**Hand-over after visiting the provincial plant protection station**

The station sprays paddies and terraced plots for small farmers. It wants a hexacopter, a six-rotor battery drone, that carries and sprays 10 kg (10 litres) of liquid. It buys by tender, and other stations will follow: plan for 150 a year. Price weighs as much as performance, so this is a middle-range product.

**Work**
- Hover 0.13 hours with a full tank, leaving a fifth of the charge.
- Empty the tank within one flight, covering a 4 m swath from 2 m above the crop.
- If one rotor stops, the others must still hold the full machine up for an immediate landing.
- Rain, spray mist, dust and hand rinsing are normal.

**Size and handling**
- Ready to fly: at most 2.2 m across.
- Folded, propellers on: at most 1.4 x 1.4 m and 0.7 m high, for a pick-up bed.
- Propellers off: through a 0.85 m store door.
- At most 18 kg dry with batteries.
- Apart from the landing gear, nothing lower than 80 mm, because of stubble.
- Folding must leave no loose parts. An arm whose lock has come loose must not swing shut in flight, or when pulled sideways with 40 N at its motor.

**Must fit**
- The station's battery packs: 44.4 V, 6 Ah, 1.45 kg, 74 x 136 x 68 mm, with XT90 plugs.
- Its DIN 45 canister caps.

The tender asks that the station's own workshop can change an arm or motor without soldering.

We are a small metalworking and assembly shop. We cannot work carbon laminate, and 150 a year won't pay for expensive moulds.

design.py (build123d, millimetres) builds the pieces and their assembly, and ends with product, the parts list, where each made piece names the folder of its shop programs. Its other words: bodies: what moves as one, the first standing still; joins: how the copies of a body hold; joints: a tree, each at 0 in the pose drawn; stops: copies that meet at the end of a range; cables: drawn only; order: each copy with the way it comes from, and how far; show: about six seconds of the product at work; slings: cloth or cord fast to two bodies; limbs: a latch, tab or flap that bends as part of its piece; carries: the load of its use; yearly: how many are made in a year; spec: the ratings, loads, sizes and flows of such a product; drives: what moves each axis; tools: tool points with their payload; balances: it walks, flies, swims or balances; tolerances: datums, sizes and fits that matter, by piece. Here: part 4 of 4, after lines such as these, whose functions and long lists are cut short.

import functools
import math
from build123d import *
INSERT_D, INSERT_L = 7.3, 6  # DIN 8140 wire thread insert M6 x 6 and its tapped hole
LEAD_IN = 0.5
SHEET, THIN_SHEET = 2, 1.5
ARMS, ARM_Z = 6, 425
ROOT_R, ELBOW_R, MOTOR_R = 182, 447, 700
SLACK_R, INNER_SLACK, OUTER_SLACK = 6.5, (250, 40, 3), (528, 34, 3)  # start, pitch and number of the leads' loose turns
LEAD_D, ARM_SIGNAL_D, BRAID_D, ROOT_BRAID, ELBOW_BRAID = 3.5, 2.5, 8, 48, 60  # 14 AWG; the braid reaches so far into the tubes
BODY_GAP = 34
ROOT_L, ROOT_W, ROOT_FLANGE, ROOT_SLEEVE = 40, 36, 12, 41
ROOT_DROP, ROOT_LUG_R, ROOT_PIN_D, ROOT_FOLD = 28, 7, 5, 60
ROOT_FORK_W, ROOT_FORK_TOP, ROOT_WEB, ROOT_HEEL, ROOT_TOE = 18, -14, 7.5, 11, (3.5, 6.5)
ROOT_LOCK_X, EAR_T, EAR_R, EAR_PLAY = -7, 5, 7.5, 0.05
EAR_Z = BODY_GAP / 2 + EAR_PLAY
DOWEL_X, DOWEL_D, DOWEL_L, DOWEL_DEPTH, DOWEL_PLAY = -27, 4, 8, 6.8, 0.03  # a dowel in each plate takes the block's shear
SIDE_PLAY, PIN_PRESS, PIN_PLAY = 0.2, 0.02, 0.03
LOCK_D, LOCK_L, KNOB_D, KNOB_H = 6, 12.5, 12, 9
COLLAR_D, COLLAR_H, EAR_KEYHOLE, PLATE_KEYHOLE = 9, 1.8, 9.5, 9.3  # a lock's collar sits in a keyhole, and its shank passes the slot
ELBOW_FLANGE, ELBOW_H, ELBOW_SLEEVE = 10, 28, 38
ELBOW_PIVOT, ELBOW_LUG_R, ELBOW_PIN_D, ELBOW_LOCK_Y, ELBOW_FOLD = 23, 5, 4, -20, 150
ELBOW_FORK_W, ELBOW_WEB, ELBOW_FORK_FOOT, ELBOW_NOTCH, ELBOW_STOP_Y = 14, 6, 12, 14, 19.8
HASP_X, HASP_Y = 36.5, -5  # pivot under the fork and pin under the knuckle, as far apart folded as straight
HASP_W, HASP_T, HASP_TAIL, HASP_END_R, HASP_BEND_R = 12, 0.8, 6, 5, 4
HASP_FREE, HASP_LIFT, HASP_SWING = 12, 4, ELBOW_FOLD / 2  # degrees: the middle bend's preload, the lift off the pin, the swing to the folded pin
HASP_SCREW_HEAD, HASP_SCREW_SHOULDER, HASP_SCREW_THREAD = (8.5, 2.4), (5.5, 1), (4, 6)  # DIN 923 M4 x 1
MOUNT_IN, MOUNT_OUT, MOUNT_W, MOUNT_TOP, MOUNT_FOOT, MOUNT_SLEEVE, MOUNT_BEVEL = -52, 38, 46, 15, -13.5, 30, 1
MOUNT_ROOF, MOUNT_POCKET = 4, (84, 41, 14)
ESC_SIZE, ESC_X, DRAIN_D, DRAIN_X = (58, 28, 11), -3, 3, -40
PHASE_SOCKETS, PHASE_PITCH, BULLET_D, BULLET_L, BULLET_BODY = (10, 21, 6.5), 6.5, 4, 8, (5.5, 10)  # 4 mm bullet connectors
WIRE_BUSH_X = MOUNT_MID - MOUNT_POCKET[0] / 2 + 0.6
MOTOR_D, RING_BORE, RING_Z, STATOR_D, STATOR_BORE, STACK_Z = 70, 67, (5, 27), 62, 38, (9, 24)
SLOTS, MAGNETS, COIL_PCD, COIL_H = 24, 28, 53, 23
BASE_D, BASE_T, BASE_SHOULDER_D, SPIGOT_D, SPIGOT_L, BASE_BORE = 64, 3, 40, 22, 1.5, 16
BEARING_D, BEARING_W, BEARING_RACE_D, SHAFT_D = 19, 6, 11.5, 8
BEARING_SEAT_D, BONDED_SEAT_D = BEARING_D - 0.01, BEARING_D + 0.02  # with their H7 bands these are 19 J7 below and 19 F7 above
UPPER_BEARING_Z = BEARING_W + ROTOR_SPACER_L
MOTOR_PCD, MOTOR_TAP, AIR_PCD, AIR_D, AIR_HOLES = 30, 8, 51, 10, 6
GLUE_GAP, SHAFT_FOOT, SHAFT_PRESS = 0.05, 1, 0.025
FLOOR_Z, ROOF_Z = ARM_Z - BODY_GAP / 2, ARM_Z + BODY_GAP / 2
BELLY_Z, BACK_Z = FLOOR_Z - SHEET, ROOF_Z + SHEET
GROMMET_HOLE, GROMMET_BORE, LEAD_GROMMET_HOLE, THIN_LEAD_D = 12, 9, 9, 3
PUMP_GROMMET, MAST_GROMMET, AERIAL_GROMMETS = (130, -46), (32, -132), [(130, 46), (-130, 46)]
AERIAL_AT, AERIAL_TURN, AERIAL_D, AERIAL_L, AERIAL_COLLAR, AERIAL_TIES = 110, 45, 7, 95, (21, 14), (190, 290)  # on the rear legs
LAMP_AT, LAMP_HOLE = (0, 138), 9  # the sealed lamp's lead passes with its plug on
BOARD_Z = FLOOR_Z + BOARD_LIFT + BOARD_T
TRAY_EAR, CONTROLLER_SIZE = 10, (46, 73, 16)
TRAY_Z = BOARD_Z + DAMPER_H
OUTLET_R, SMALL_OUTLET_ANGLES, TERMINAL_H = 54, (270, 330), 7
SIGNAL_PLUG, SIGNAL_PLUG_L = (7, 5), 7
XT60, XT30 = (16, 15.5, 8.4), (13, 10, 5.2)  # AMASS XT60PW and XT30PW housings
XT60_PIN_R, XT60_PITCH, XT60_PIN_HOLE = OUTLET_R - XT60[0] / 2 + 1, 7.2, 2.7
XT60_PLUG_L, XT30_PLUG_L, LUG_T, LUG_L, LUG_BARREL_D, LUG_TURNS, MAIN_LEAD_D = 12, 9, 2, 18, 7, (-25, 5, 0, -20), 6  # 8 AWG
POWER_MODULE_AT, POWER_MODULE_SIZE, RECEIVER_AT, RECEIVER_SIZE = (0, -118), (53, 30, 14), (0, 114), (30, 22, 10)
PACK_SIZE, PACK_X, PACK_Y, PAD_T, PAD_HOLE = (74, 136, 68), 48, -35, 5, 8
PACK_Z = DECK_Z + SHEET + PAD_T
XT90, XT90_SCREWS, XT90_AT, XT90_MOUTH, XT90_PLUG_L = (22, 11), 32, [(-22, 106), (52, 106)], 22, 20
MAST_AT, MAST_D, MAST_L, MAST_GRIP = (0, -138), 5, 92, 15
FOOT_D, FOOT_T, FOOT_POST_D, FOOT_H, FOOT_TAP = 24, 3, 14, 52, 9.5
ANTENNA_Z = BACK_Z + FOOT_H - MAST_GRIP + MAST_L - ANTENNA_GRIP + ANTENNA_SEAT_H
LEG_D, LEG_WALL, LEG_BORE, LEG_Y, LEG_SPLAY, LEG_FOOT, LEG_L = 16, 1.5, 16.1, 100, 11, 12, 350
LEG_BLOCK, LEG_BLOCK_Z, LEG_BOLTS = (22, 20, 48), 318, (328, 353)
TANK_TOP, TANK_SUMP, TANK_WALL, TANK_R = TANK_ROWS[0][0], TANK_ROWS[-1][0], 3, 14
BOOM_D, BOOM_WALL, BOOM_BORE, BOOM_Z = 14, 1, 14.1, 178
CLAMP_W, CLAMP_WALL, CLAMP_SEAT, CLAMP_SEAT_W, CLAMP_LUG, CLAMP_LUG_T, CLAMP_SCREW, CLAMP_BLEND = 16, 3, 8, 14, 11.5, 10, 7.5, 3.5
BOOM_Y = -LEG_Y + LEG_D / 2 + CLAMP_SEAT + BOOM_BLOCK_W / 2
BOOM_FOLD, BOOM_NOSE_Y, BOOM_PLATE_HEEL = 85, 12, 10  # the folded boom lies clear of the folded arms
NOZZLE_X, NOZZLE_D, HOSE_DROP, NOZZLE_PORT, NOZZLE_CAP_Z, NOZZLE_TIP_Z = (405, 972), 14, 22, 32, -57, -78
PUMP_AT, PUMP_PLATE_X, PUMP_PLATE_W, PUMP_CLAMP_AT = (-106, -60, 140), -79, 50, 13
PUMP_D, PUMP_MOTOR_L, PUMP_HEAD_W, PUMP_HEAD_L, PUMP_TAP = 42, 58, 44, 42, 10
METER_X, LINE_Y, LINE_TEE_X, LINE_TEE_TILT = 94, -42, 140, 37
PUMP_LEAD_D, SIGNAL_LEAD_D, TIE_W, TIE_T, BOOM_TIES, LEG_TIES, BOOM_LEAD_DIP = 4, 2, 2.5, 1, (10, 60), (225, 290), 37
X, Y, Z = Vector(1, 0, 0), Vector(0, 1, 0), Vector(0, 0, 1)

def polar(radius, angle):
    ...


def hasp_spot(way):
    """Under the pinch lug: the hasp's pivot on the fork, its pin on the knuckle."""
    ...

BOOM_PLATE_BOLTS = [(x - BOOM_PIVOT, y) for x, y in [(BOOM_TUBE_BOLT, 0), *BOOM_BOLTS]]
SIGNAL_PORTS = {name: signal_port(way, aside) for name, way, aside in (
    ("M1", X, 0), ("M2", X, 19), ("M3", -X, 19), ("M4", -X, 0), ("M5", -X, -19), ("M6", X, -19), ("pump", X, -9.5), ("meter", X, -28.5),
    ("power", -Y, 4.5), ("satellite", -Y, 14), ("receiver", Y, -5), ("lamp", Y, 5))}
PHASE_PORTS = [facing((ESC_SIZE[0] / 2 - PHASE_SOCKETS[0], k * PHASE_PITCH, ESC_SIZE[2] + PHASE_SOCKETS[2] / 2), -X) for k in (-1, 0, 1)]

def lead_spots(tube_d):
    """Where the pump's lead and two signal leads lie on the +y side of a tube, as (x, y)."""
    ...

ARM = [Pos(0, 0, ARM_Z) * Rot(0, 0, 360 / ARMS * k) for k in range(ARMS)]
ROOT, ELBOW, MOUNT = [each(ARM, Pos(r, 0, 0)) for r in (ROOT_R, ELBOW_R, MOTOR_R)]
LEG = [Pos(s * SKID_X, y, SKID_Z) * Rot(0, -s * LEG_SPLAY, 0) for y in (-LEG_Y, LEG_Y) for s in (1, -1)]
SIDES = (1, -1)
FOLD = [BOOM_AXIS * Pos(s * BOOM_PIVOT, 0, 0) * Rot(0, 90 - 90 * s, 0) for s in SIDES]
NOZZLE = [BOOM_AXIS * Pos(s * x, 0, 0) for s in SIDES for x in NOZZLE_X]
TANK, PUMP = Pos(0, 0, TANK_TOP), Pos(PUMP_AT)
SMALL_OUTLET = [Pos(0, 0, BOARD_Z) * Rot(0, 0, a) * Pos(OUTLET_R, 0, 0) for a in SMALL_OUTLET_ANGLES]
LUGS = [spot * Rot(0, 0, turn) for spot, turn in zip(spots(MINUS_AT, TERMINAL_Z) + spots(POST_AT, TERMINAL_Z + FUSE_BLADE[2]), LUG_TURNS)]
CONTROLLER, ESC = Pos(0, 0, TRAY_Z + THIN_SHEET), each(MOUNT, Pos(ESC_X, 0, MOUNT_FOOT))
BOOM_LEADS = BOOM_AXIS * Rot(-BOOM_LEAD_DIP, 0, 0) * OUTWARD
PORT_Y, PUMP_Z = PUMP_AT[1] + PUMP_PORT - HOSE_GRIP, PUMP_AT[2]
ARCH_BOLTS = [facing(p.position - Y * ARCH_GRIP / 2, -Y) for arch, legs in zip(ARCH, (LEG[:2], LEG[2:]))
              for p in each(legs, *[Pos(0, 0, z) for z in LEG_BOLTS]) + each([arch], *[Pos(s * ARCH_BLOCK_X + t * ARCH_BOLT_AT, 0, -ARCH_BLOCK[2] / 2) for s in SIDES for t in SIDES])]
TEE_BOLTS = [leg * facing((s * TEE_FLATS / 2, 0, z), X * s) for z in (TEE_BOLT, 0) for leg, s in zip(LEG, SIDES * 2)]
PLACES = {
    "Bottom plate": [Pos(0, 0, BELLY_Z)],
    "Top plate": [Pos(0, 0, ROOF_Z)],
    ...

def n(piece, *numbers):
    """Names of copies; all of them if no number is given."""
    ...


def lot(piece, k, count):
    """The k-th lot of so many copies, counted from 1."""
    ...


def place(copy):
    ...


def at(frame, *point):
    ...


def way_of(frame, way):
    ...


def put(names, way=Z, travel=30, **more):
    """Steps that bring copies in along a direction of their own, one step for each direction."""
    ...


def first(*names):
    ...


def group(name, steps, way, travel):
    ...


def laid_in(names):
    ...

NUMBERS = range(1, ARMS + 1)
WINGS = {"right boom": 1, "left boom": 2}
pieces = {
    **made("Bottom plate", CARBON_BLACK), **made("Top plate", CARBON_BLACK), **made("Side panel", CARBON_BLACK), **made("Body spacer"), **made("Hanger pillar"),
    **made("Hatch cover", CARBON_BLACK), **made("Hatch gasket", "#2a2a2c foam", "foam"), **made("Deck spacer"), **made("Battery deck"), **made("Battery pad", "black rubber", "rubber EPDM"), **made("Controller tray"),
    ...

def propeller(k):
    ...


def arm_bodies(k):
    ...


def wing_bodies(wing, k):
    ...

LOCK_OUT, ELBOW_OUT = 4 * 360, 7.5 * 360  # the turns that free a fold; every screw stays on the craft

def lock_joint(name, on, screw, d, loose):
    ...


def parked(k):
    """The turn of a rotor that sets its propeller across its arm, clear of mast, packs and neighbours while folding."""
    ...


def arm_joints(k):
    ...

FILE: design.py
def hasp_limb(k):
    """The leaf bends from the edge of its screw's head."""
    hasp, root = f"Elbow hasp-{k}", HASP_SCREW_HEAD[0] / 2 + LEAD_IN
    return {"name": f"hasp lift {k}", "of": hasp, "box": [[root, -HASP_W, -HASP_W], [3 * HASP_X, HASP_W, HASP_T]],
            "at": at(place(hasp), root, 0, -HASP_T / 2), "axis": way_of(place(hasp), Y), "range": [0, HASP_LIFT]}


def wing_joints(wing, k):
    # The lock screw holds the boom both spread and folded.
    return [{"name": wing + " fold", "type": "hinge", "on": "frame", "moves": wing, "at": at(FOLD[k - 1]), "axis": [0, 0, SIDES[k - 1]], "range": [0, BOOM_FOLD],
             "after": {wing + " lock": LOCK_OUT}, "holds_by": [f"Lock screw-{ARMS + k}", f"Boom plate-{2 * k}"]},
            lock_joint(wing + " lock", wing, f"Lock screw-{ARMS + k}", LOCK_D, LOCK_OUT)]


def joined(how, ones, others):
    count = max(len(ones), len(others))
    return [[ones[i * len(ones) // count], others[i * len(others) // count], how] for i in range(count)]


joins = [
    *[j for tube, socket in (("Inner tube", "Root socket"), ("Inner tube", "Elbow fork"), ("Outer tube", "Elbow knuckle"), ("Outer tube", "Motor mount"))
      for j in joined("clamp", n(socket), n(tube))],
    *[j for a, b in (("Motor shaft", "Motor bell"), ("Skid plug", "Skid"), ("Wire bush", "Motor mount"), ("Phase bush", "Motor mount"), ("Root bush", "Root block"),
                     ("Root dowel", "Root block"), ("Hasp pin", "Elbow knuckle"), ("Power terminal", "Distribution board"), ("Tank strainer", "Drain plug"),
                     ("Root pin", "Root block"), ("Elbow pin", "Elbow fork"),  # pressed, then both mouths are staked over with a punch; the dents aren't drawn
                     ("Bearing inner ring", "Motor shaft"),  # a transition fit, clamped by the spacers and the shaft's screw
                     ("Deck nut", "Top plate"), ("Mast stud", "Top plate"),  # self-clinching: the sheet flows into their groove
                     ("Battery plug", "Battery socket"), ("Arm plug", "Arm socket"), ("Small plug", "Small socket"),  # held by their sprung contacts, and pulled by hand
                     ("Signal plug", "Flight controller"), ("Phase plug", "Speed controller"))  # likewise
      for j in joined("press", n(a), n(b))],
    *joined("press", n("Bearing outer ring")[::2], n("Motor base")),
    *joined("glue", n("Bearing outer ring")[1::2], n("Motor base")),  # the upper ring finds its place on the preload spring, and retaining compound sets it there
    *joined("press", n("Receiver antenna"), n("Leg", 3, 4)),
    *[j for a, b in (("Side panel", "Bottom plate"), ("Side panel", "Top plate"), ("Battery socket", "Top plate"))  # bedded in silicone sealant, which fills their slots and seams
      for j in joined("glue", n(a), n(b))],
    *[j for a, b in (("Motor stator", "Motor base"), ("Motor magnet ring", "Motor bell"), ("Speed controller", "Mount cover"), ("Battery pad", "Battery deck"), ("Hatch gasket", "Hatch cover"),
                     ("Mast", "Mast foot"), ("Mast", "Antenna seat"), ("Skid sleeve", "Skid"), ("Boom tube", "Boom coupler"),
                     ("Flight controller", "Controller tray"), ("Power module", "Bottom plate"), ("Receiver", "Bottom plate"), ("Status lamp", "Bottom plate"),
                     ("Satellite antenna", "Antenna seat"))  # these five stick on double-sided tape
      for j in joined("glue", n(a), n(b))],
    *[j for part in ("Arm socket", "Small socket", "Arm fuse") for j in joined("solder", n(part), n("Distribution board"))],
    *joined("weld", n("Tank boss") + n("Tank outlet") + n("Filler neck"), n("Tank")),
    *joined("tie", n("Battery strap"), n("Battery")), *joined("tie", n("Battery strap"), n("Battery deck")),  # drawn tight through the buckle and closed by hook and loop
    *joined("tie", n("Cross strap"), n("Battery deck")),
    *joined("tie", n("Boom tie"), n("Centre tube")), *joined("tie", n("Leg tie"), n("Leg", 1)), *joined("tie", n("Antenna tie"), n("Leg", 3, 4)),
    *joined("glue", n("Boom tube", 1, 3), n("Boom socket")), *joined("press", n("Boom plug"), n("Boom tube", 2, 4)),
    *joined("clamp", n("Boom clamp", 1, 2, 3, 4), n("Boom tube")), *joined("clamp", n("Boom clamp", 5, 6, 7), n("Centre tube")), *joined("clamp", n("Leg clamp"), n("Leg", 1, 2)),
    *joined("press", n("Boom hose"), n("Inner nozzle")), *joined("press", n("Boom hose"), n("Outer nozzle")),  # all hoses are held by their fittings' collets
    *[[hose + "-1", end + "-1", "press"] for hose, *ends in (("Suction hose", "Outlet tee", "Pump head"), ("Pump hose", "Pump head", "Flow meter"), ("Meter hose", "Flow meter", "Line tee"),
                                                             ("Right feed hose", "Line tee"), ("Left feed hose", "Line tee")) for end in ends],
]


def root_order(k):
    return group(f"root block {k}", first(f"Root block-{k}") + put(lot("Root dowel", k, 2), Z, 10) + put(n("Lock insert", k), Z, 10), Z, 40)


def arm_order(k):
    """The leads are threaded with their plugs on; the XT60 goes in through the root block, and is pushed home through the hatch."""
    one = lambda name: [f"{name}-{k}"]
    moves = lambda *steps: [way_of(ARM[k - 1], Vector(step)) for step in steps]
    pinch, keys, spacers = lot("Pinch screw, thread lock", k, 8), lot("Key screw, thread lock", k, 4), lot("Rotor spacer", k, 2)
    outward, bearings = way_of(ARM[k - 1], X), list(zip(lot("Bearing outer ring", k, 2), lot("Bearing inner ring", k, 2)))
    clamped = lambda socket: put(keys[socket:socket + 1], Z, 10) + put(pinch[2 * socket:2 * socket + 2], Z, 15)
    rotor = first(*one("Motor bell")) + put(one("Motor shaft"), Z, 50) + put(one("Motor magnet ring"), -Z) + put(spacers[1:], -Z, 40)
    motor = (first(*one("Motor base")) + put(bearings[0], -Z, 15) + put(spacers[:1] + one("Preload spring"), Z, 25) + put(bearings[1], Z, 15) + put(one("Motor stator"))
             + group(f"bell {k}", rotor, Z, 40) + put(one("Shaft washer"), Z, 10) + put(one("Shaft screw, thread lock"), Z, 15))
    cover = first(*one("Mount cover")) + put(one("Speed controller"), Z, 10) + put(lot("Phase plug", k, 3), Z, 12)
    pod = (first(*one("Motor mount")) + group(f"motor {k}", motor, Z, 15) + put(lot("Motor screw, thread lock", k, 4), Z, 40) + put(one("Phase bush"), Z, 40)
           + [{"put": one("Wire bush"), "path": moves((10, 0, 0), (0, 0, -30))}] + group(f"cover {k}", cover, -Z, 25) + put(lot("Cover screw, thread lock", k, 4), Z, 15))
    elbow = (first(*one("Elbow fork")) + put(n("Lock insert", ARMS + k), Z, 10) + put(one("Elbow knuckle"), X, 20) + put(one("Elbow pin"), Z, 35)
             + put(one("Elbow screw"), Z, 20) + put(one("Hasp pin"), Z, 10) + put(one("Elbow hasp"), -Z, 10) + put(one("Hasp screw, thread lock"), Z, 10))
    arm = (first(*one("Root socket")) + put(one("Inner tube"), Z, 50) + clamped(0) + group(f"elbow {k}", elbow, outward, 45) + clamped(1)
           + put(one("Outer tube"), Z, 45) + clamped(2) + group(f"pod {k}", pod, outward, 40) + clamped(3))
    feed = [{"put": one("Arm plug"), "path": moves((15, 0, 0), (0, 0, ARM_Z - BOARD_Z - XT60[2] / 2), (120, 0, 0))}]
    return feed + put(one("Root bush"), Z, 45) + group(f"arm {k}", arm, outward, 25) + put(one("Root pin"), Z, 40) + put(one("Lock screw"), Z, 20)


def arch_order(k):
    plates, bolts, nuts = lot("Arch plate", k, 2), lot("Frame bolt", k, 8), lot("Frame nut", k, 8)
    steps = first(plates[0]) + put(lot("Leg block", k, 2) + lot("Arch block", k, 2), -Y, 10) + put(lot("Arch spacer", k, 4), -Z, 10) + put(lot("Leg", k, 2), -Z, 50)
    steps += put(plates[1:], Z, 10) + put(bolts, Z, 35) + put(nuts, Z, 10) + put(lot("Spacer screw, thread lock", k, 8), Z, 15)
    if k == 1:
        steps += put(n("Leg clamp", 1), Z, 170) + put(n("Leg clamp", 2), -Z, 170) + put(n("Clamp screw, thread lock", 8, 9), Z, 15)
    else:
        steps += put(n("Receiver antenna"), -Z, 120)
    return group(f"arch {k}", steps, -Z, 20) + put(lot("Arch screw, thread lock", k, 4), Z, 15)


def skid_order(k):
    front, rear = lot("Skid sleeve", k, 2)
    steps = (first(f"Skid-{k}") + put([rear], Z, 230) + put(n("Skid tee", k), -Y, 220) + put(n("Skid tee", k + 2), Y, 100) + put(n("Frame bolt", 20 + k, 22 + k), Z, 35)
             + put(n("Frame nut", 20 + k, 22 + k), Z, 10) + put([front], -Z, 170) + put(lot("Skid plug", k, 2), Z, 15))
    return group(f"skid {k}", steps, way_of(LEG[k - 1], -Z), 40) + put(n("Frame bolt", 16 + k, 18 + k), Z, 35) + put(n("Frame nut", 16 + k, 18 + k), Z, 10)


def wing_order(k):
    tubes, clamps, screws, outward = lot("Boom tube", k, 2), lot("Boom clamp", k, 2), lot("Clamp screw, thread lock", k, 2), SIDES[k - 1]
    bolts = [len(ARCH_BOLTS + TEE_BOLTS) + (k - 1) * len(BOOM_PLATE_BOLTS) + i + 1 for i in range(len(BOOM_PLATE_BOLTS))]
    steps = (first(f"Boom socket-{k}") + put(n("Lock insert", 2 * ARMS + k), Z, 15) + put(tubes[:1], Z, 40) + put(clamps[:1], Z * outward, 360) + put(n("Boom coupler", k), Z, 35) + put(tubes[1:], Z, 35)
             + put(clamps[1:], Z * outward, 30) + put(screws, Z, 15) + put(n("Boom plug", k), Z, 15) + put(n("Inner nozzle", k) + n("Outer nozzle", k), -Z, 15)
             + put(lot("Nozzle screen", k, 2), -Z, 20) + put(lot("Nozzle tip", k, 2), -Z, 15) + laid_in(n("Boom hose", k)) + put(n("Pivot bush", k), Z, 25))
    return (put(n("Boom block", k), X, 45) + put(n("Boom plate", 2 * k - 1), -Z * outward, 10) + group(f"wing {k}", steps, X * outward, 40) + put(n("Boom plate", 2 * k), Z * outward, 10)
            + put(n("Frame bolt", *bolts) + n("Boom bolt, thread lock", k), Z, 35) + put(n("Frame nut", *bolts) + n("Pivot nut", k), Z, 10)
            + put(n("Lock screw", ARMS + k), Z, 20))


PLATE_SCREWS = len(PLACES["Plate screw, thread lock"]) // 2
tank_order = (first("Tank-1") + put(n("Tank boss") + n("Filler neck"), Z, 10) + put(n("Tank outlet"), -Z, 30) + put(n("Tank hanger"), Z, 15)
              + group("outlet", first("Outlet tee-1") + put(n("Outlet gasket"), Z, 15), -Z, 15))
strainer_order = first("Drain plug-1") + put(n("Drain gasket"), -Z, 15) + put(n("Tank strainer"), -Z, 10)
boom_order = (first("Centre tube-1") + put(n("Boom clamp", 5), Z, 110) + put(n("Boom clamp", 6), -Z, 140) + put(n("Boom clamp", 7), -Z, 110) + put(n("Clamp screw, thread lock", 5, 6, 7), Z, 15)
              + put(n("Pump plate"), Z, 10) + put(n("Pump screw, thread lock", 5, 6), Z, 15) + put(n("Pump motor") + n("Pump rotor") + n("Pump head") + n("Pump switch"), Y, 60)
              + put(n("Pump screw, thread lock", 1, 2, 3, 4), Z, 15) + put(n("Flow meter"), -Z, 20) + put(n("Meter screw, thread lock"), Z, 40)
              + put(n("Meter hose"), X, 90) + put(n("Line tee"), X, 70) + wing_order(1) + wing_order(2))
board_order = (first("Distribution board-1") + put(n("Arm socket") + n("Small socket") + n("Arm fuse") + n("Power terminal"), Z, 10))
lid_order = (first("Top plate-1") + put(n("Deck nut"), Z, 10) + put(n("Mast stud"), -Z, 15) + put(n("Battery socket"), Z, 15) + put(n("Socket screw"), Z, 15) + put(n("Lead grommet", 1), Z, 10))
order = [
    *first("Bottom plate-1"), *[step for k in NUMBERS for step in root_order(k)], *put(n("Body spacer"), Z, 40),
    *put(lot("Plate screw, thread lock", 1, PLATE_SCREWS), Z, 15), *put(n("Grommet") + n("Lead grommet", 2, 3), Z, 10),
    *put(n("Board spacer"), Z, 10), *group("board", board_order, Z, 40), *put(n("Damper"), Z, 15), *put(n("Board screw, thread lock"), Z, 15),
    *put(n("Fuse post"), Z, 15), *put(n("Post screw, thread lock"), Z, 15), *put(n("Main fuse"), Z, 15), *put(n("Cable lug"), Z, 15), *put(n("Terminal washer"), Z, 10),
    *put(n("Terminal screw") + n("Fuse screw"), Z, 15), *put(n("Small plug"), Z, 10),
    *put(n("Controller tray"), Z, 15), *put(n("Tray screw, thread lock"), Z, 15), *put(n("Flight controller") + n("Power module") + n("Receiver"), Z, 35), *put(n("Status lamp"), Z, 10),
    *arch_order(1), *arch_order(2),
    *put(n("Hanger pillar"), Z, 10), *put(n("Side panel"), Y, 40), *group("lid", lid_order, Z, 20), *put(lot("Plate screw, thread lock", 2, PLATE_SCREWS), Z, 15),
    *group("tank", tank_order, -Z, 20), *put(n("Hanger screw, thread lock"), Z, 50),
    {"group": "boom", "steps": boom_order}, {"put": ["@boom"], "path": [[0, 5, 0], [0, 0, -220]]},
    *[{"put": [bolt], "path": [[0, 40, 0], [0, 0, -220]]} for bolt in n("Boom bolt, thread lock", 3, 4)], *skid_order(1), *skid_order(2),
    *laid_in(n("Suction hose") + n("Pump hose") + n("Right feed hose") + n("Left feed hose")), *[{"put": [tie], "in_place": "tied"} for tie in n("Boom tie") + n("Leg tie") + n("Antenna tie")],
    *[step for k in NUMBERS for step in arm_order(k)],
    *[{"put": [plug], "path": [way_of(place(plug), Z * 6), [0, 0, 25]]} for plug in n("Signal plug")],
    *group("hatch", first("Hatch cover-1") + put(n("Hatch gasket"), -Z, 10), Z, 10), *put(n("Deck spacer"), Z, 10),
    *put(n("Battery deck"), Z, 10), *put(n("Deck screw, thread lock"), Z, 15), *put(n("Battery pad"), Z, 10), *put(n("Battery"), Z, 20),
    *laid_in(n("Battery strap")), *put(n("Strap buckle"), Z, 10),  # the buckle comes sewn to its strap
    *laid_in(n("Cross strap")), *group("strainer", strainer_order, -Y, 70),
    *put(n("Mast foot"), Z, 15),  # screwed onto its stud with thread lock, as the tank hangers are into their bosses
    *put(n("Mast"), Z, 20), *put(n("Antenna seat"), Z, 15), *put(n("Satellite antenna"), Z, 10), *put(n("Cap gasket"), Z, 10), *put(n("Filler cap"), Z, 20),
    *put([propeller(k) for k in NUMBERS], Z, 20), *put(n("Propeller cap"), Z, 10), *put(n("Propeller screw, thread lock"), Z, 25), *put(n("Battery plug"), Z, 15),
]


def run(body, frame, *points):
    """Points of a cable on one body, each as (place, direction) in the frame given."""
    return [[body, at(frame, *p), way_of(frame, Vector(way).normalized())] for p, way in points]


def cable(d, colour, *runs):
    return {"d": d, "finish": colour + " rubber", "through": [point for part in runs for point in part]}


def down_the_arm(k, y, z):
    """From the root block to the speed controller. Loose turns in both tubes hold the slack that the folds draw."""
    inner, outer, start = f"inner arm {k}", f"outer arm {k}", math.degrees(math.atan2(z, y))
    along = lambda body, *radii: run(body, ARM[k - 1], *[((r, y, z), X) for r in radii])
    turns = lambda body, begin, pitch, count: run(body, ARM[k - 1], *[((begin + pitch * a / 360, *polar(SLACK_R, start + a)), (pitch / math.tau, *polar(SLACK_R, start + a + 90)))
                                                                      for a in range(0, 360 * count + 1, 90)])
    return (along("frame", ROOT_R - ROOT_L - 2, ROOT_R - 15) + along(inner, ROOT_R + 15, ROOT_R + ROOT_BRAID) + turns(inner, *INNER_SLACK) + along(inner, ELBOW_R - ELBOW_BRAID, ELBOW_R - 15)
            + along(outer, ELBOW_R + 15, ELBOW_R + ELBOW_BRAID) + turns(outer, *OUTER_SLACK) + along(outer, MOTOR_R + MOUNT_IN - 1, MOTOR_R + WIRE_BUSH_X + 1)
            + run(outer, MOUNT[k - 1], ((ESC_X - ESC_SIZE[0] / 2, y, z - 6), (1, 0, -0.3))))


def braids(k):
    """Braided sleeving keeps the three leads together across each fold, off its edges, and stiff enough to slide back into the tubes."""
    along = lambda body, *radii: run(body, ARM[k - 1], *[((r, 0, 0), X) for r in radii])
    return [{"d": BRAID_D, "finish": "#26272b fabric", "through": points} for points in (
        along("frame", ROOT_R - ROOT_L, ROOT_R - 15) + along(f"inner arm {k}", ROOT_R + 15, ROOT_R + ROOT_BRAID),
        along(f"inner arm {k}", ELBOW_R - ELBOW_BRAID, ELBOW_R - 15) + along(f"outer arm {k}", ELBOW_R + 15, ELBOW_R + ELBOW_BRAID))]


def signal_plug(port, way):
    """The tail of a plug on the flight controller; way 1 leaves it, -1 arrives."""
    return run("frame", CONTROLLER * SIGNAL_PORTS[port], ((0, 0, SIGNAL_PLUG_L), Z * way))


def arm_cables(k):
    arm, plug_r, plug_z = ARM[k - 1], OUTLET_R + XT60[0] / 2 + XT60_PLUG_L, BOARD_Z + XT60[2] / 2 - ARM_Z
    power = [cable(LEAD_D, colour, run("frame", arm, ((plug_r, s * XT60_PITCH / 2, plug_z), X), ((107, s * 2, -5), (1, 0, 0.15))), down_the_arm(k, s * LEAD_D / 2, -1))
             for colour, s in (("red", 1), ("black", -1))]
    signal = cable(ARM_SIGNAL_D, "white", signal_plug(f"M{k}", 1), run("frame", arm, ((95, 0, 6), X)), down_the_arm(k, 0, 1.5))
    hole_x, level = -AIR_PCD / 2, MOUNT_FOOT + ESC_SIZE[2] + PHASE_SOCKETS[2] / 2  # the phase leads run the length of the pocket, so that the cover can be let down
    phases = [cable(LEAD_D, "black", run(f"outer arm {k}", ESC[k - 1] * port, ((0, 0, BULLET_BODY[1]), Z)),
                    run(f"outer arm {k}", MOUNT[k - 1], ((hole_x + x + 11, 2 * y, level - 1), -X), ((hole_x + x, y, MOUNT_TOP - MOUNT_ROOF), Z),
                        ((hole_x + x, y, MOUNT_TOP + (sum(STACK_Z) - COIL_H) / 2), Z)))
              for port, (x, y) in zip(PHASE_PORTS, [polar(LEAD_D / math.sqrt(3), a) for a in (-120, 0, 120)])]
    return [*power, signal, *phases, *braids(k)]


def frame_run(*points):
    return run("frame", Pos(), *points)


def pack_leads(side, plug, minus_lug, plus_lug):
    """From a pack to its plug, and from the socket under it to the board and the fuse; plus lies outboard."""
    (x, y), rear, top, start = plug, PACK_Y + PACK_SIZE[1] / 2, BACK_Z + XT90_MOUTH + XT90_PLUG_L, side * 23
    poles = (("black", -side, minus_lug), ("red", side, plus_lug))
    return [*[cable(MAIN_LEAD_D, colour, frame_run(((start + s * 3.5, rear, PACK_Z + 45), (0, 1, 0.6)), (((start + x) / 2 + s * 4, rear + 40, top + 30), (x - start, 50, 0)),
                                                   ((x + s * 5.5, y, top), -Z))) for colour, s, _ in poles],
            *[cable(MAIN_LEAD_D, colour, frame_run(((x + s * 5.5, y - XT90[1] / 2, ROOF_Z - 5), (0.3 * s, -1, -0.3))), run("frame", lug, ((0, LUG_L, LUG_BARREL_D / 2), -Y)))
              for colour, s, lug in poles]]


def along_the_boom(k):
    """Lead k of three, tied to the back of the centre tube, and lifted over the meter's clamp."""
    x, y = lead_spots(BOOM_D)[k]
    return run("frame", BOOM_LEADS, *[((x, y, z), Z) for z in BOOM_TIES], ((x, y + CLAMP_WALL + 1, METER_X), Z))


def up_the_leg(k):
    """Over the boom block, tied to the back of the right front leg, behind the arch and in through the grommet."""
    (x, y), (u, v) = lead_spots(LEG_D)[k], [(0, -2), (-2.2, 1.6), (2.2, 1.6)][k]
    hole = Vector(*PUMP_GROMMET) + Vector(u, v)
    return (frame_run(((146 + x / 2, -57 + x, 189 - x / 2), (1, -0.3, 0.9)), ((180 + x / 2, -78 + x, 206 - x / 2), (1, -0.7, 0.7)))
            + run("frame", LEG[0], *[((x, y, z), Z) for z in LEG_TIES], ((x - 8, y + 7, LEG_BLOCK_Z), (-0.3, 0.15, 1)), ((x - 13, y + 11, LEG_BLOCK_Z + 24), (-0.2, 0.3, 1)))
            + frame_run(((138 + x, -60 + v, 383), (-0.6, 0.9, 1)), (hole + Z * (BELLY_Z - 2), Z), (hole + Z * (FLOOR_Z + 2), Z)))


def aerial_lead(leg, s):
    """Tied to the front of a rear leg, in through its grommet, and under the arm's leads to the receiver."""
    y, (hole_x, hole_y) = -(LEG_D + THIN_LEAD_D) / 2, AERIAL_GROMMETS[0]
    return cable(THIN_LEAD_D, "grey", run("frame", leg, *[((0, y, z), Z) for z in (AERIAL_AT + AERIAL_COLLAR[1] / 2, *AERIAL_TIES)],
                                          ((-8 * s, y - 7, LEG_BLOCK_Z), (-0.3 * s, -0.15, 1)), ((-13 * s, y - 11, LEG_BLOCK_Z + 24), (-0.2 * s, -0.3, 1))),
                 frame_run(((138 * s, 60, 383), (-0.6 * s, -0.9, 1)), *[((s * hole_x, hole_y, z), Z) for z in (BELLY_Z - 2, FLOOR_Z + 2)], ((117 * s, 53, FLOOR_Z + 16), (-s, 0.6, 0)),
                           ((88 * s, 78, FLOOR_Z + 5), (-s, 0.9, 0)), ((s * RECEIVER_SIZE[0] / 2, RECEIVER_AT[1], FLOOR_Z + 5), X * -s)))


MODULE_Y, PORT_Z = POWER_MODULE_AT[1] + POWER_MODULE_SIZE[1] / 2, TRAY_Z + THIN_SHEET + CONTROLLER_SIZE[2] / 2
SMALL_PLUG_END = [Vector(at(socket, XT30[0] / 2 + XT30_PLUG_L, 0, XT30[2] / 2)) for socket in SMALL_OUTLET]

# Supply: two 44.4 V packs in parallel, charged alike. Each has its own XT90 plug (the isolator), 8 AWG leads, 125 A fuse in plus and pair of 180 A terminals on the board.
#   72 A hovering with a full tank, 36 A a pack; 220 A for a few seconds at full throttle, 110 A a pack (it gives 150 A). One pack alone carries the hover.
#   Rotors 1 to 6: XT60 outlet behind a 40 A fuse, 14 AWG pair (12 A, 37 A peak) to the 60 A speed controller in the mount;
#     three 14 AWG phase leads with bullet plugs (21 A, 43 A peak) to the stator; signal from outputs M1 to M6.
#   Pump: XT30 outlet behind a 5 A fuse (not yet drawn), 1.4 A; its driver is built in, and takes its speed from the pump output.
#   Power module: XT30 outlet behind a 2 A fuse (not yet drawn); it gives 5 V 3 A and the pack voltage to the flight controller.
#   5 V from the flight controller, each on its own plug: satellite antenna with compass, receiver, status lamp, flow meter.
#   Stop: only the pilot's disarm switch sets the motor and pump outputs to zero; there are no brakes or encoders.
#   Failsafe: on a lost link or a low pack the pump stops and the rotors keep running. The craft hovers for 3 s, then flies home and lands;
#     without a satellite fix it lands where it is. The motors stop after touchdown.
cables = [
    *[c for k in NUMBERS for c in arm_cables(k)],
    *pack_leads(-1, XT90_AT[0], LUGS[1], LUGS[3]), *pack_leads(1, XT90_AT[1], LUGS[0], LUGS[2]),
    cable(LEAD_D, "red", frame_run((SMALL_PLUG_END[0], -Y), ((0, MODULE_Y, FLOOR_Z + 7), -Y))),
    cable(THIN_LEAD_D, "black", frame_run(((8, MODULE_Y, FLOOR_Z + 9), Y)), signal_plug("power", -1)),
    cable(ARM_SIGNAL_D, "black", frame_run(((-5, RECEIVER_AT[1] - RECEIVER_SIZE[1] / 2, FLOOR_Z + 6), (0, -1, 0.4)), ((-3, 72, PORT_Z - 1), (0, -1, 0.15))), signal_plug("receiver", -1)),
    *[aerial_lead(leg, s) for leg, s in zip(LEG[2:], SIDES)],
    cable(ARM_SIGNAL_D, "black", frame_run(((*LAMP_AT, BELLY_Z), Z), ((*LAMP_AT, FLOOR_Z + 2), Z), ((0, 122, FLOOR_Z + 15), (0, -1, 0.15)), ((3, 80, PORT_Z - 1), (0, -1, 0.15))),
          signal_plug("lamp", -1)),
    cable(THIN_LEAD_D, "black", frame_run(((4, MAST_AT[1] + 16, ANTENNA_Z), -Z), ((2, MAST_AT[1] + 9, BACK_Z + FOOT_H + 20), -Z), ((*MAST_GROMMET, BACK_Z + 4), -Z), ((*MAST_GROMMET, ROOF_Z - 2), -Z),
                                          ((MAST_GROMMET[0] - 3, MAST_GROMMET[1] + 16, ROOF_Z - 14), (-0.2, 1, 0))), signal_plug("satellite", -1)),
    cable(PUMP_LEAD_D, "black", frame_run(((PUMP_AT[0] + PUMP_MOTOR_L, PUMP_AT[1] + 2, PUMP_Z + 14), (1, 0, 0.3))), along_the_boom(0), up_the_leg(0),
          frame_run(((108, -50, FLOOR_Z + 16), (-1, -0.1, -0.1)), (SMALL_PLUG_END[1], way_of(SMALL_OUTLET[1], -X)))),
    cable(SIGNAL_LEAD_D, "white", frame_run(((PUMP_AT[0] + PUMP_MOTOR_L, PUMP_AT[1] + 6, PUMP_Z + 15), (1, 0, 0.3))), along_the_boom(1), up_the_leg(1),
          frame_run(((112, -38, FLOOR_Z + 20), (-1, 0.1, 0.1))), signal_plug("pump", -1)),
    cable(SIGNAL_LEAD_D, "black", frame_run(((METER_X + 11, BOOM_Y + 10, BOOM_Z - 22), (1, 0, 0.3))), up_the_leg(2),
          frame_run(((112, -42, FLOOR_Z + 20), (-1, 0.1, 0.1))), signal_plug("meter", -1)),
]


def hinge_half(datums, pin, lock, lock_d, *more):
    """The pin's hole is held to the mating face, so that the fold shuts without a gap, and so is the hole of its lock, so that this goes home."""
    return {"general": "ISO 2768-mK", "datums": [list(point) for point in datums],
            "features": [{"at": list(pin), "size": "H7", "position": 0.04}, {"at": list(lock), "d": lock_d, "position": 0.1}, *more]}


def elbow_tolerances(way, pin_z, hasp_d, *more):
    datums = [(0, ELBOW_H / 4, ELBOW_H / 2 - 2), (way * ELBOW_FLANGE / 2, ELBOW_H / 4, ELBOW_H / 2)]
    return hinge_half(datums, (0, ELBOW_PIVOT, pin_z), hasp_spot(way).position + Z * 3, hasp_d, *more)


SPIN = 8 * 360
ROOTS, ELBOWS, BOOMS = [f"root fold {k}" for k in NUMBERS], [f"elbow fold {k}" for k in NUMBERS], [wing + " fold" for wing in WINGS]
FLIGHT_LOCKS = {f"{fold} lock {k}": loose for fold, loose in (("root", LOCK_OUT), ("elbow", ELBOW_OUT)) for k in NUMBERS}
STOW_LOCKS = {**{f"hasp lift {k}": HASP_LIFT for k in NUMBERS}, **{wing + " lock": LOCK_OUT for wing in WINGS}}
HASPS = [f"hasp swing {k}" for k in NUMBERS]

product = {
    "name": "Agricultural spraying hexacopter, 10 litres",
    "yearly": 150,
    "pieces": pieces,
    "bodies": {"frame": ["Bottom plate-1"], **{name: body for k in NUMBERS for name, body in arm_bodies(k).items()},
               **{name: body for wing, k in WINGS.items() for name, body in wing_bodies(wing, k).items()}, "pump shaft": ["Pump rotor-1"]},
    "joins": joins,
    "joints": [*[j for k in NUMBERS for j in arm_joints(k)], *[j for wing, k in WINGS.items() for j in wing_joints(wing, k)],
               {"name": "pump shaft", "type": "hinge", "on": "frame", "moves": "pump shaft", "at": at(PUMP, 20, 0, 0), "axis": [1, 0, 0]}],
    "stops": [*[{"joint": f"{fold} fold {k}", "at": angle, "between": [f"{a}-{k}", f"{b}-{k}"]} for k in NUMBERS
                for fold, end, a, b in (("root", ROOT_FOLD, "Root socket", "Root block"), ("elbow", ELBOW_FOLD, "Elbow knuckle", "Elbow fork")) for angle in (0, end)],
              *[{"joint": wing + " fold", "at": angle, "between": [f"Boom socket-{k}", f"Boom block-{k}"]} for wing, k in WINGS.items() for angle in (0, BOOM_FOLD)]],
    "limbs": [hasp_limb(k) for k in NUMBERS],
    "slings": [["Right feed hose-1", "frame", "right boom"], ["Left feed hose-1", "frame", "left boom"]],  # hoses that bend with the folds and carry no load
    "drives": [*[{"joint": f"rotor {k}", "by": [f"Motor stator-{k}", f"Motor magnet ring-{k}"], "rated": 1.2, "peak": 2.4, "speed": 5500 * 6, "brake": False} for k in NUMBERS],
               {"joint": "pump shaft", "by": ["Pump motor-1", "Pump rotor-1"], "rated": 0.12, "peak": 0.2, "speed": 3500 * 6, "brake": False}],
    "tools": [{"on": "Tank-1", "at": [0, 10, TANK_TOP], "payload_kg": 10}],
    "balances": True,  # it flies
    "carries": [{"on": ["Tank-1"], "newtons": 100}],
    "cables": cables,
    "order": order,
    "tolerances": {"Motor base": {"general": "ISO 2768-mK", "datums": [[BASE_SHOULDER_D / 2, 0, 0], [(SPIGOT_D - GLUE_GAP) / 2, 0, -SPIGOT_L / 2]],
                                  "features": [{"at": [d / 2, 0, z + BEARING_W / 2], "size": "H7", "ra": 0.8} for d, z in ((BEARING_SEAT_D, 0), (BONDED_SEAT_D, UPPER_BEARING_Z))]},
                   "Root block": hinge_half([(0, ROOT_W / 3, 0), (ROOT_LOCK_X, ROOT_W / 3, BODY_GAP / 2), (-ROOT_WEB / 2, ROOT_FORK_W / 2, ROOT_LUG_R - ROOT_DROP)],
                                            (0, ROOT_W / 3, -ROOT_DROP), (ROOT_LOCK_X, 0, BODY_GAP / 2 - INSERT_L / 2), INSERT_D),
                   "Root socket": hinge_half([(0, ROOT_W / 3, 0), (ROOT_LOCK_X, EAR_R - 1.5, EAR_Z), (ROOT_FLANGE / 2, (ROOT_FORK_W - SIDE_PLAY) / 2, ROOT_LUG_R - ROOT_DROP)],
                                             (0, 0, -ROOT_DROP), (ROOT_LOCK_X, 0, EAR_Z + EAR_T / 2), EAR_KEYHOLE),
                   "Elbow fork": elbow_tolerances(-1, ELBOW_H / 3, HASP_SCREW_THREAD[0], {"at": [-(ELBOW_FLANGE + ELBOW_WEB) / 2, ELBOW_STOP_Y, 0], "place": 0.05}),
                   "Elbow knuckle": elbow_tolerances(1, 0, DOWEL_D - PIN_PRESS)},
    "show": [{"move": {**{rotor: SPIN + turn for k in NUMBERS for rotor, turn in parked(k).items()}, "pump shaft": SPIN}, "seconds": 3, "steady": True},
             {"move": {**FLIGHT_LOCKS, **STOW_LOCKS}, "seconds": 0.5},
             {"move": {**dict.fromkeys(ELBOWS, ELBOW_FOLD), **dict.fromkeys(HASPS, HASP_SWING), **dict.fromkeys(BOOMS, BOOM_FOLD)}, "seconds": 1.1}, {"move": dict.fromkeys(STOW_LOCKS, 0), "seconds": 0.3},
             {"move": dict.fromkeys(ROOTS, ROOT_FOLD), "seconds": 0.7}, {"move": {**dict.fromkeys(ROOTS, 0), **STOW_LOCKS}, "seconds": 0.6},
             {"move": dict.fromkeys(ELBOWS + HASPS + BOOMS, 0), "seconds": 1}, {"move": dict.fromkeys([*FLIGHT_LOCKS, *STOW_LOCKS], 0), "seconds": 0.5}],
    "spec": {"grams": 14500,
             "volts": 44.4, "watts": 3200, "run_hours": 0.13, "use": "outdoor, wet", "rpm": 3900,  # hovering with a full tank, on four fifths of the charge
             "flows": [{"of": "water", "bar": 3, "in": [0, 0, 300], "out": at(nozzle, 0, 0, NOZZLE_TIP_Z + 5), "bore": 3} for nozzle in NOZZLE]},
}
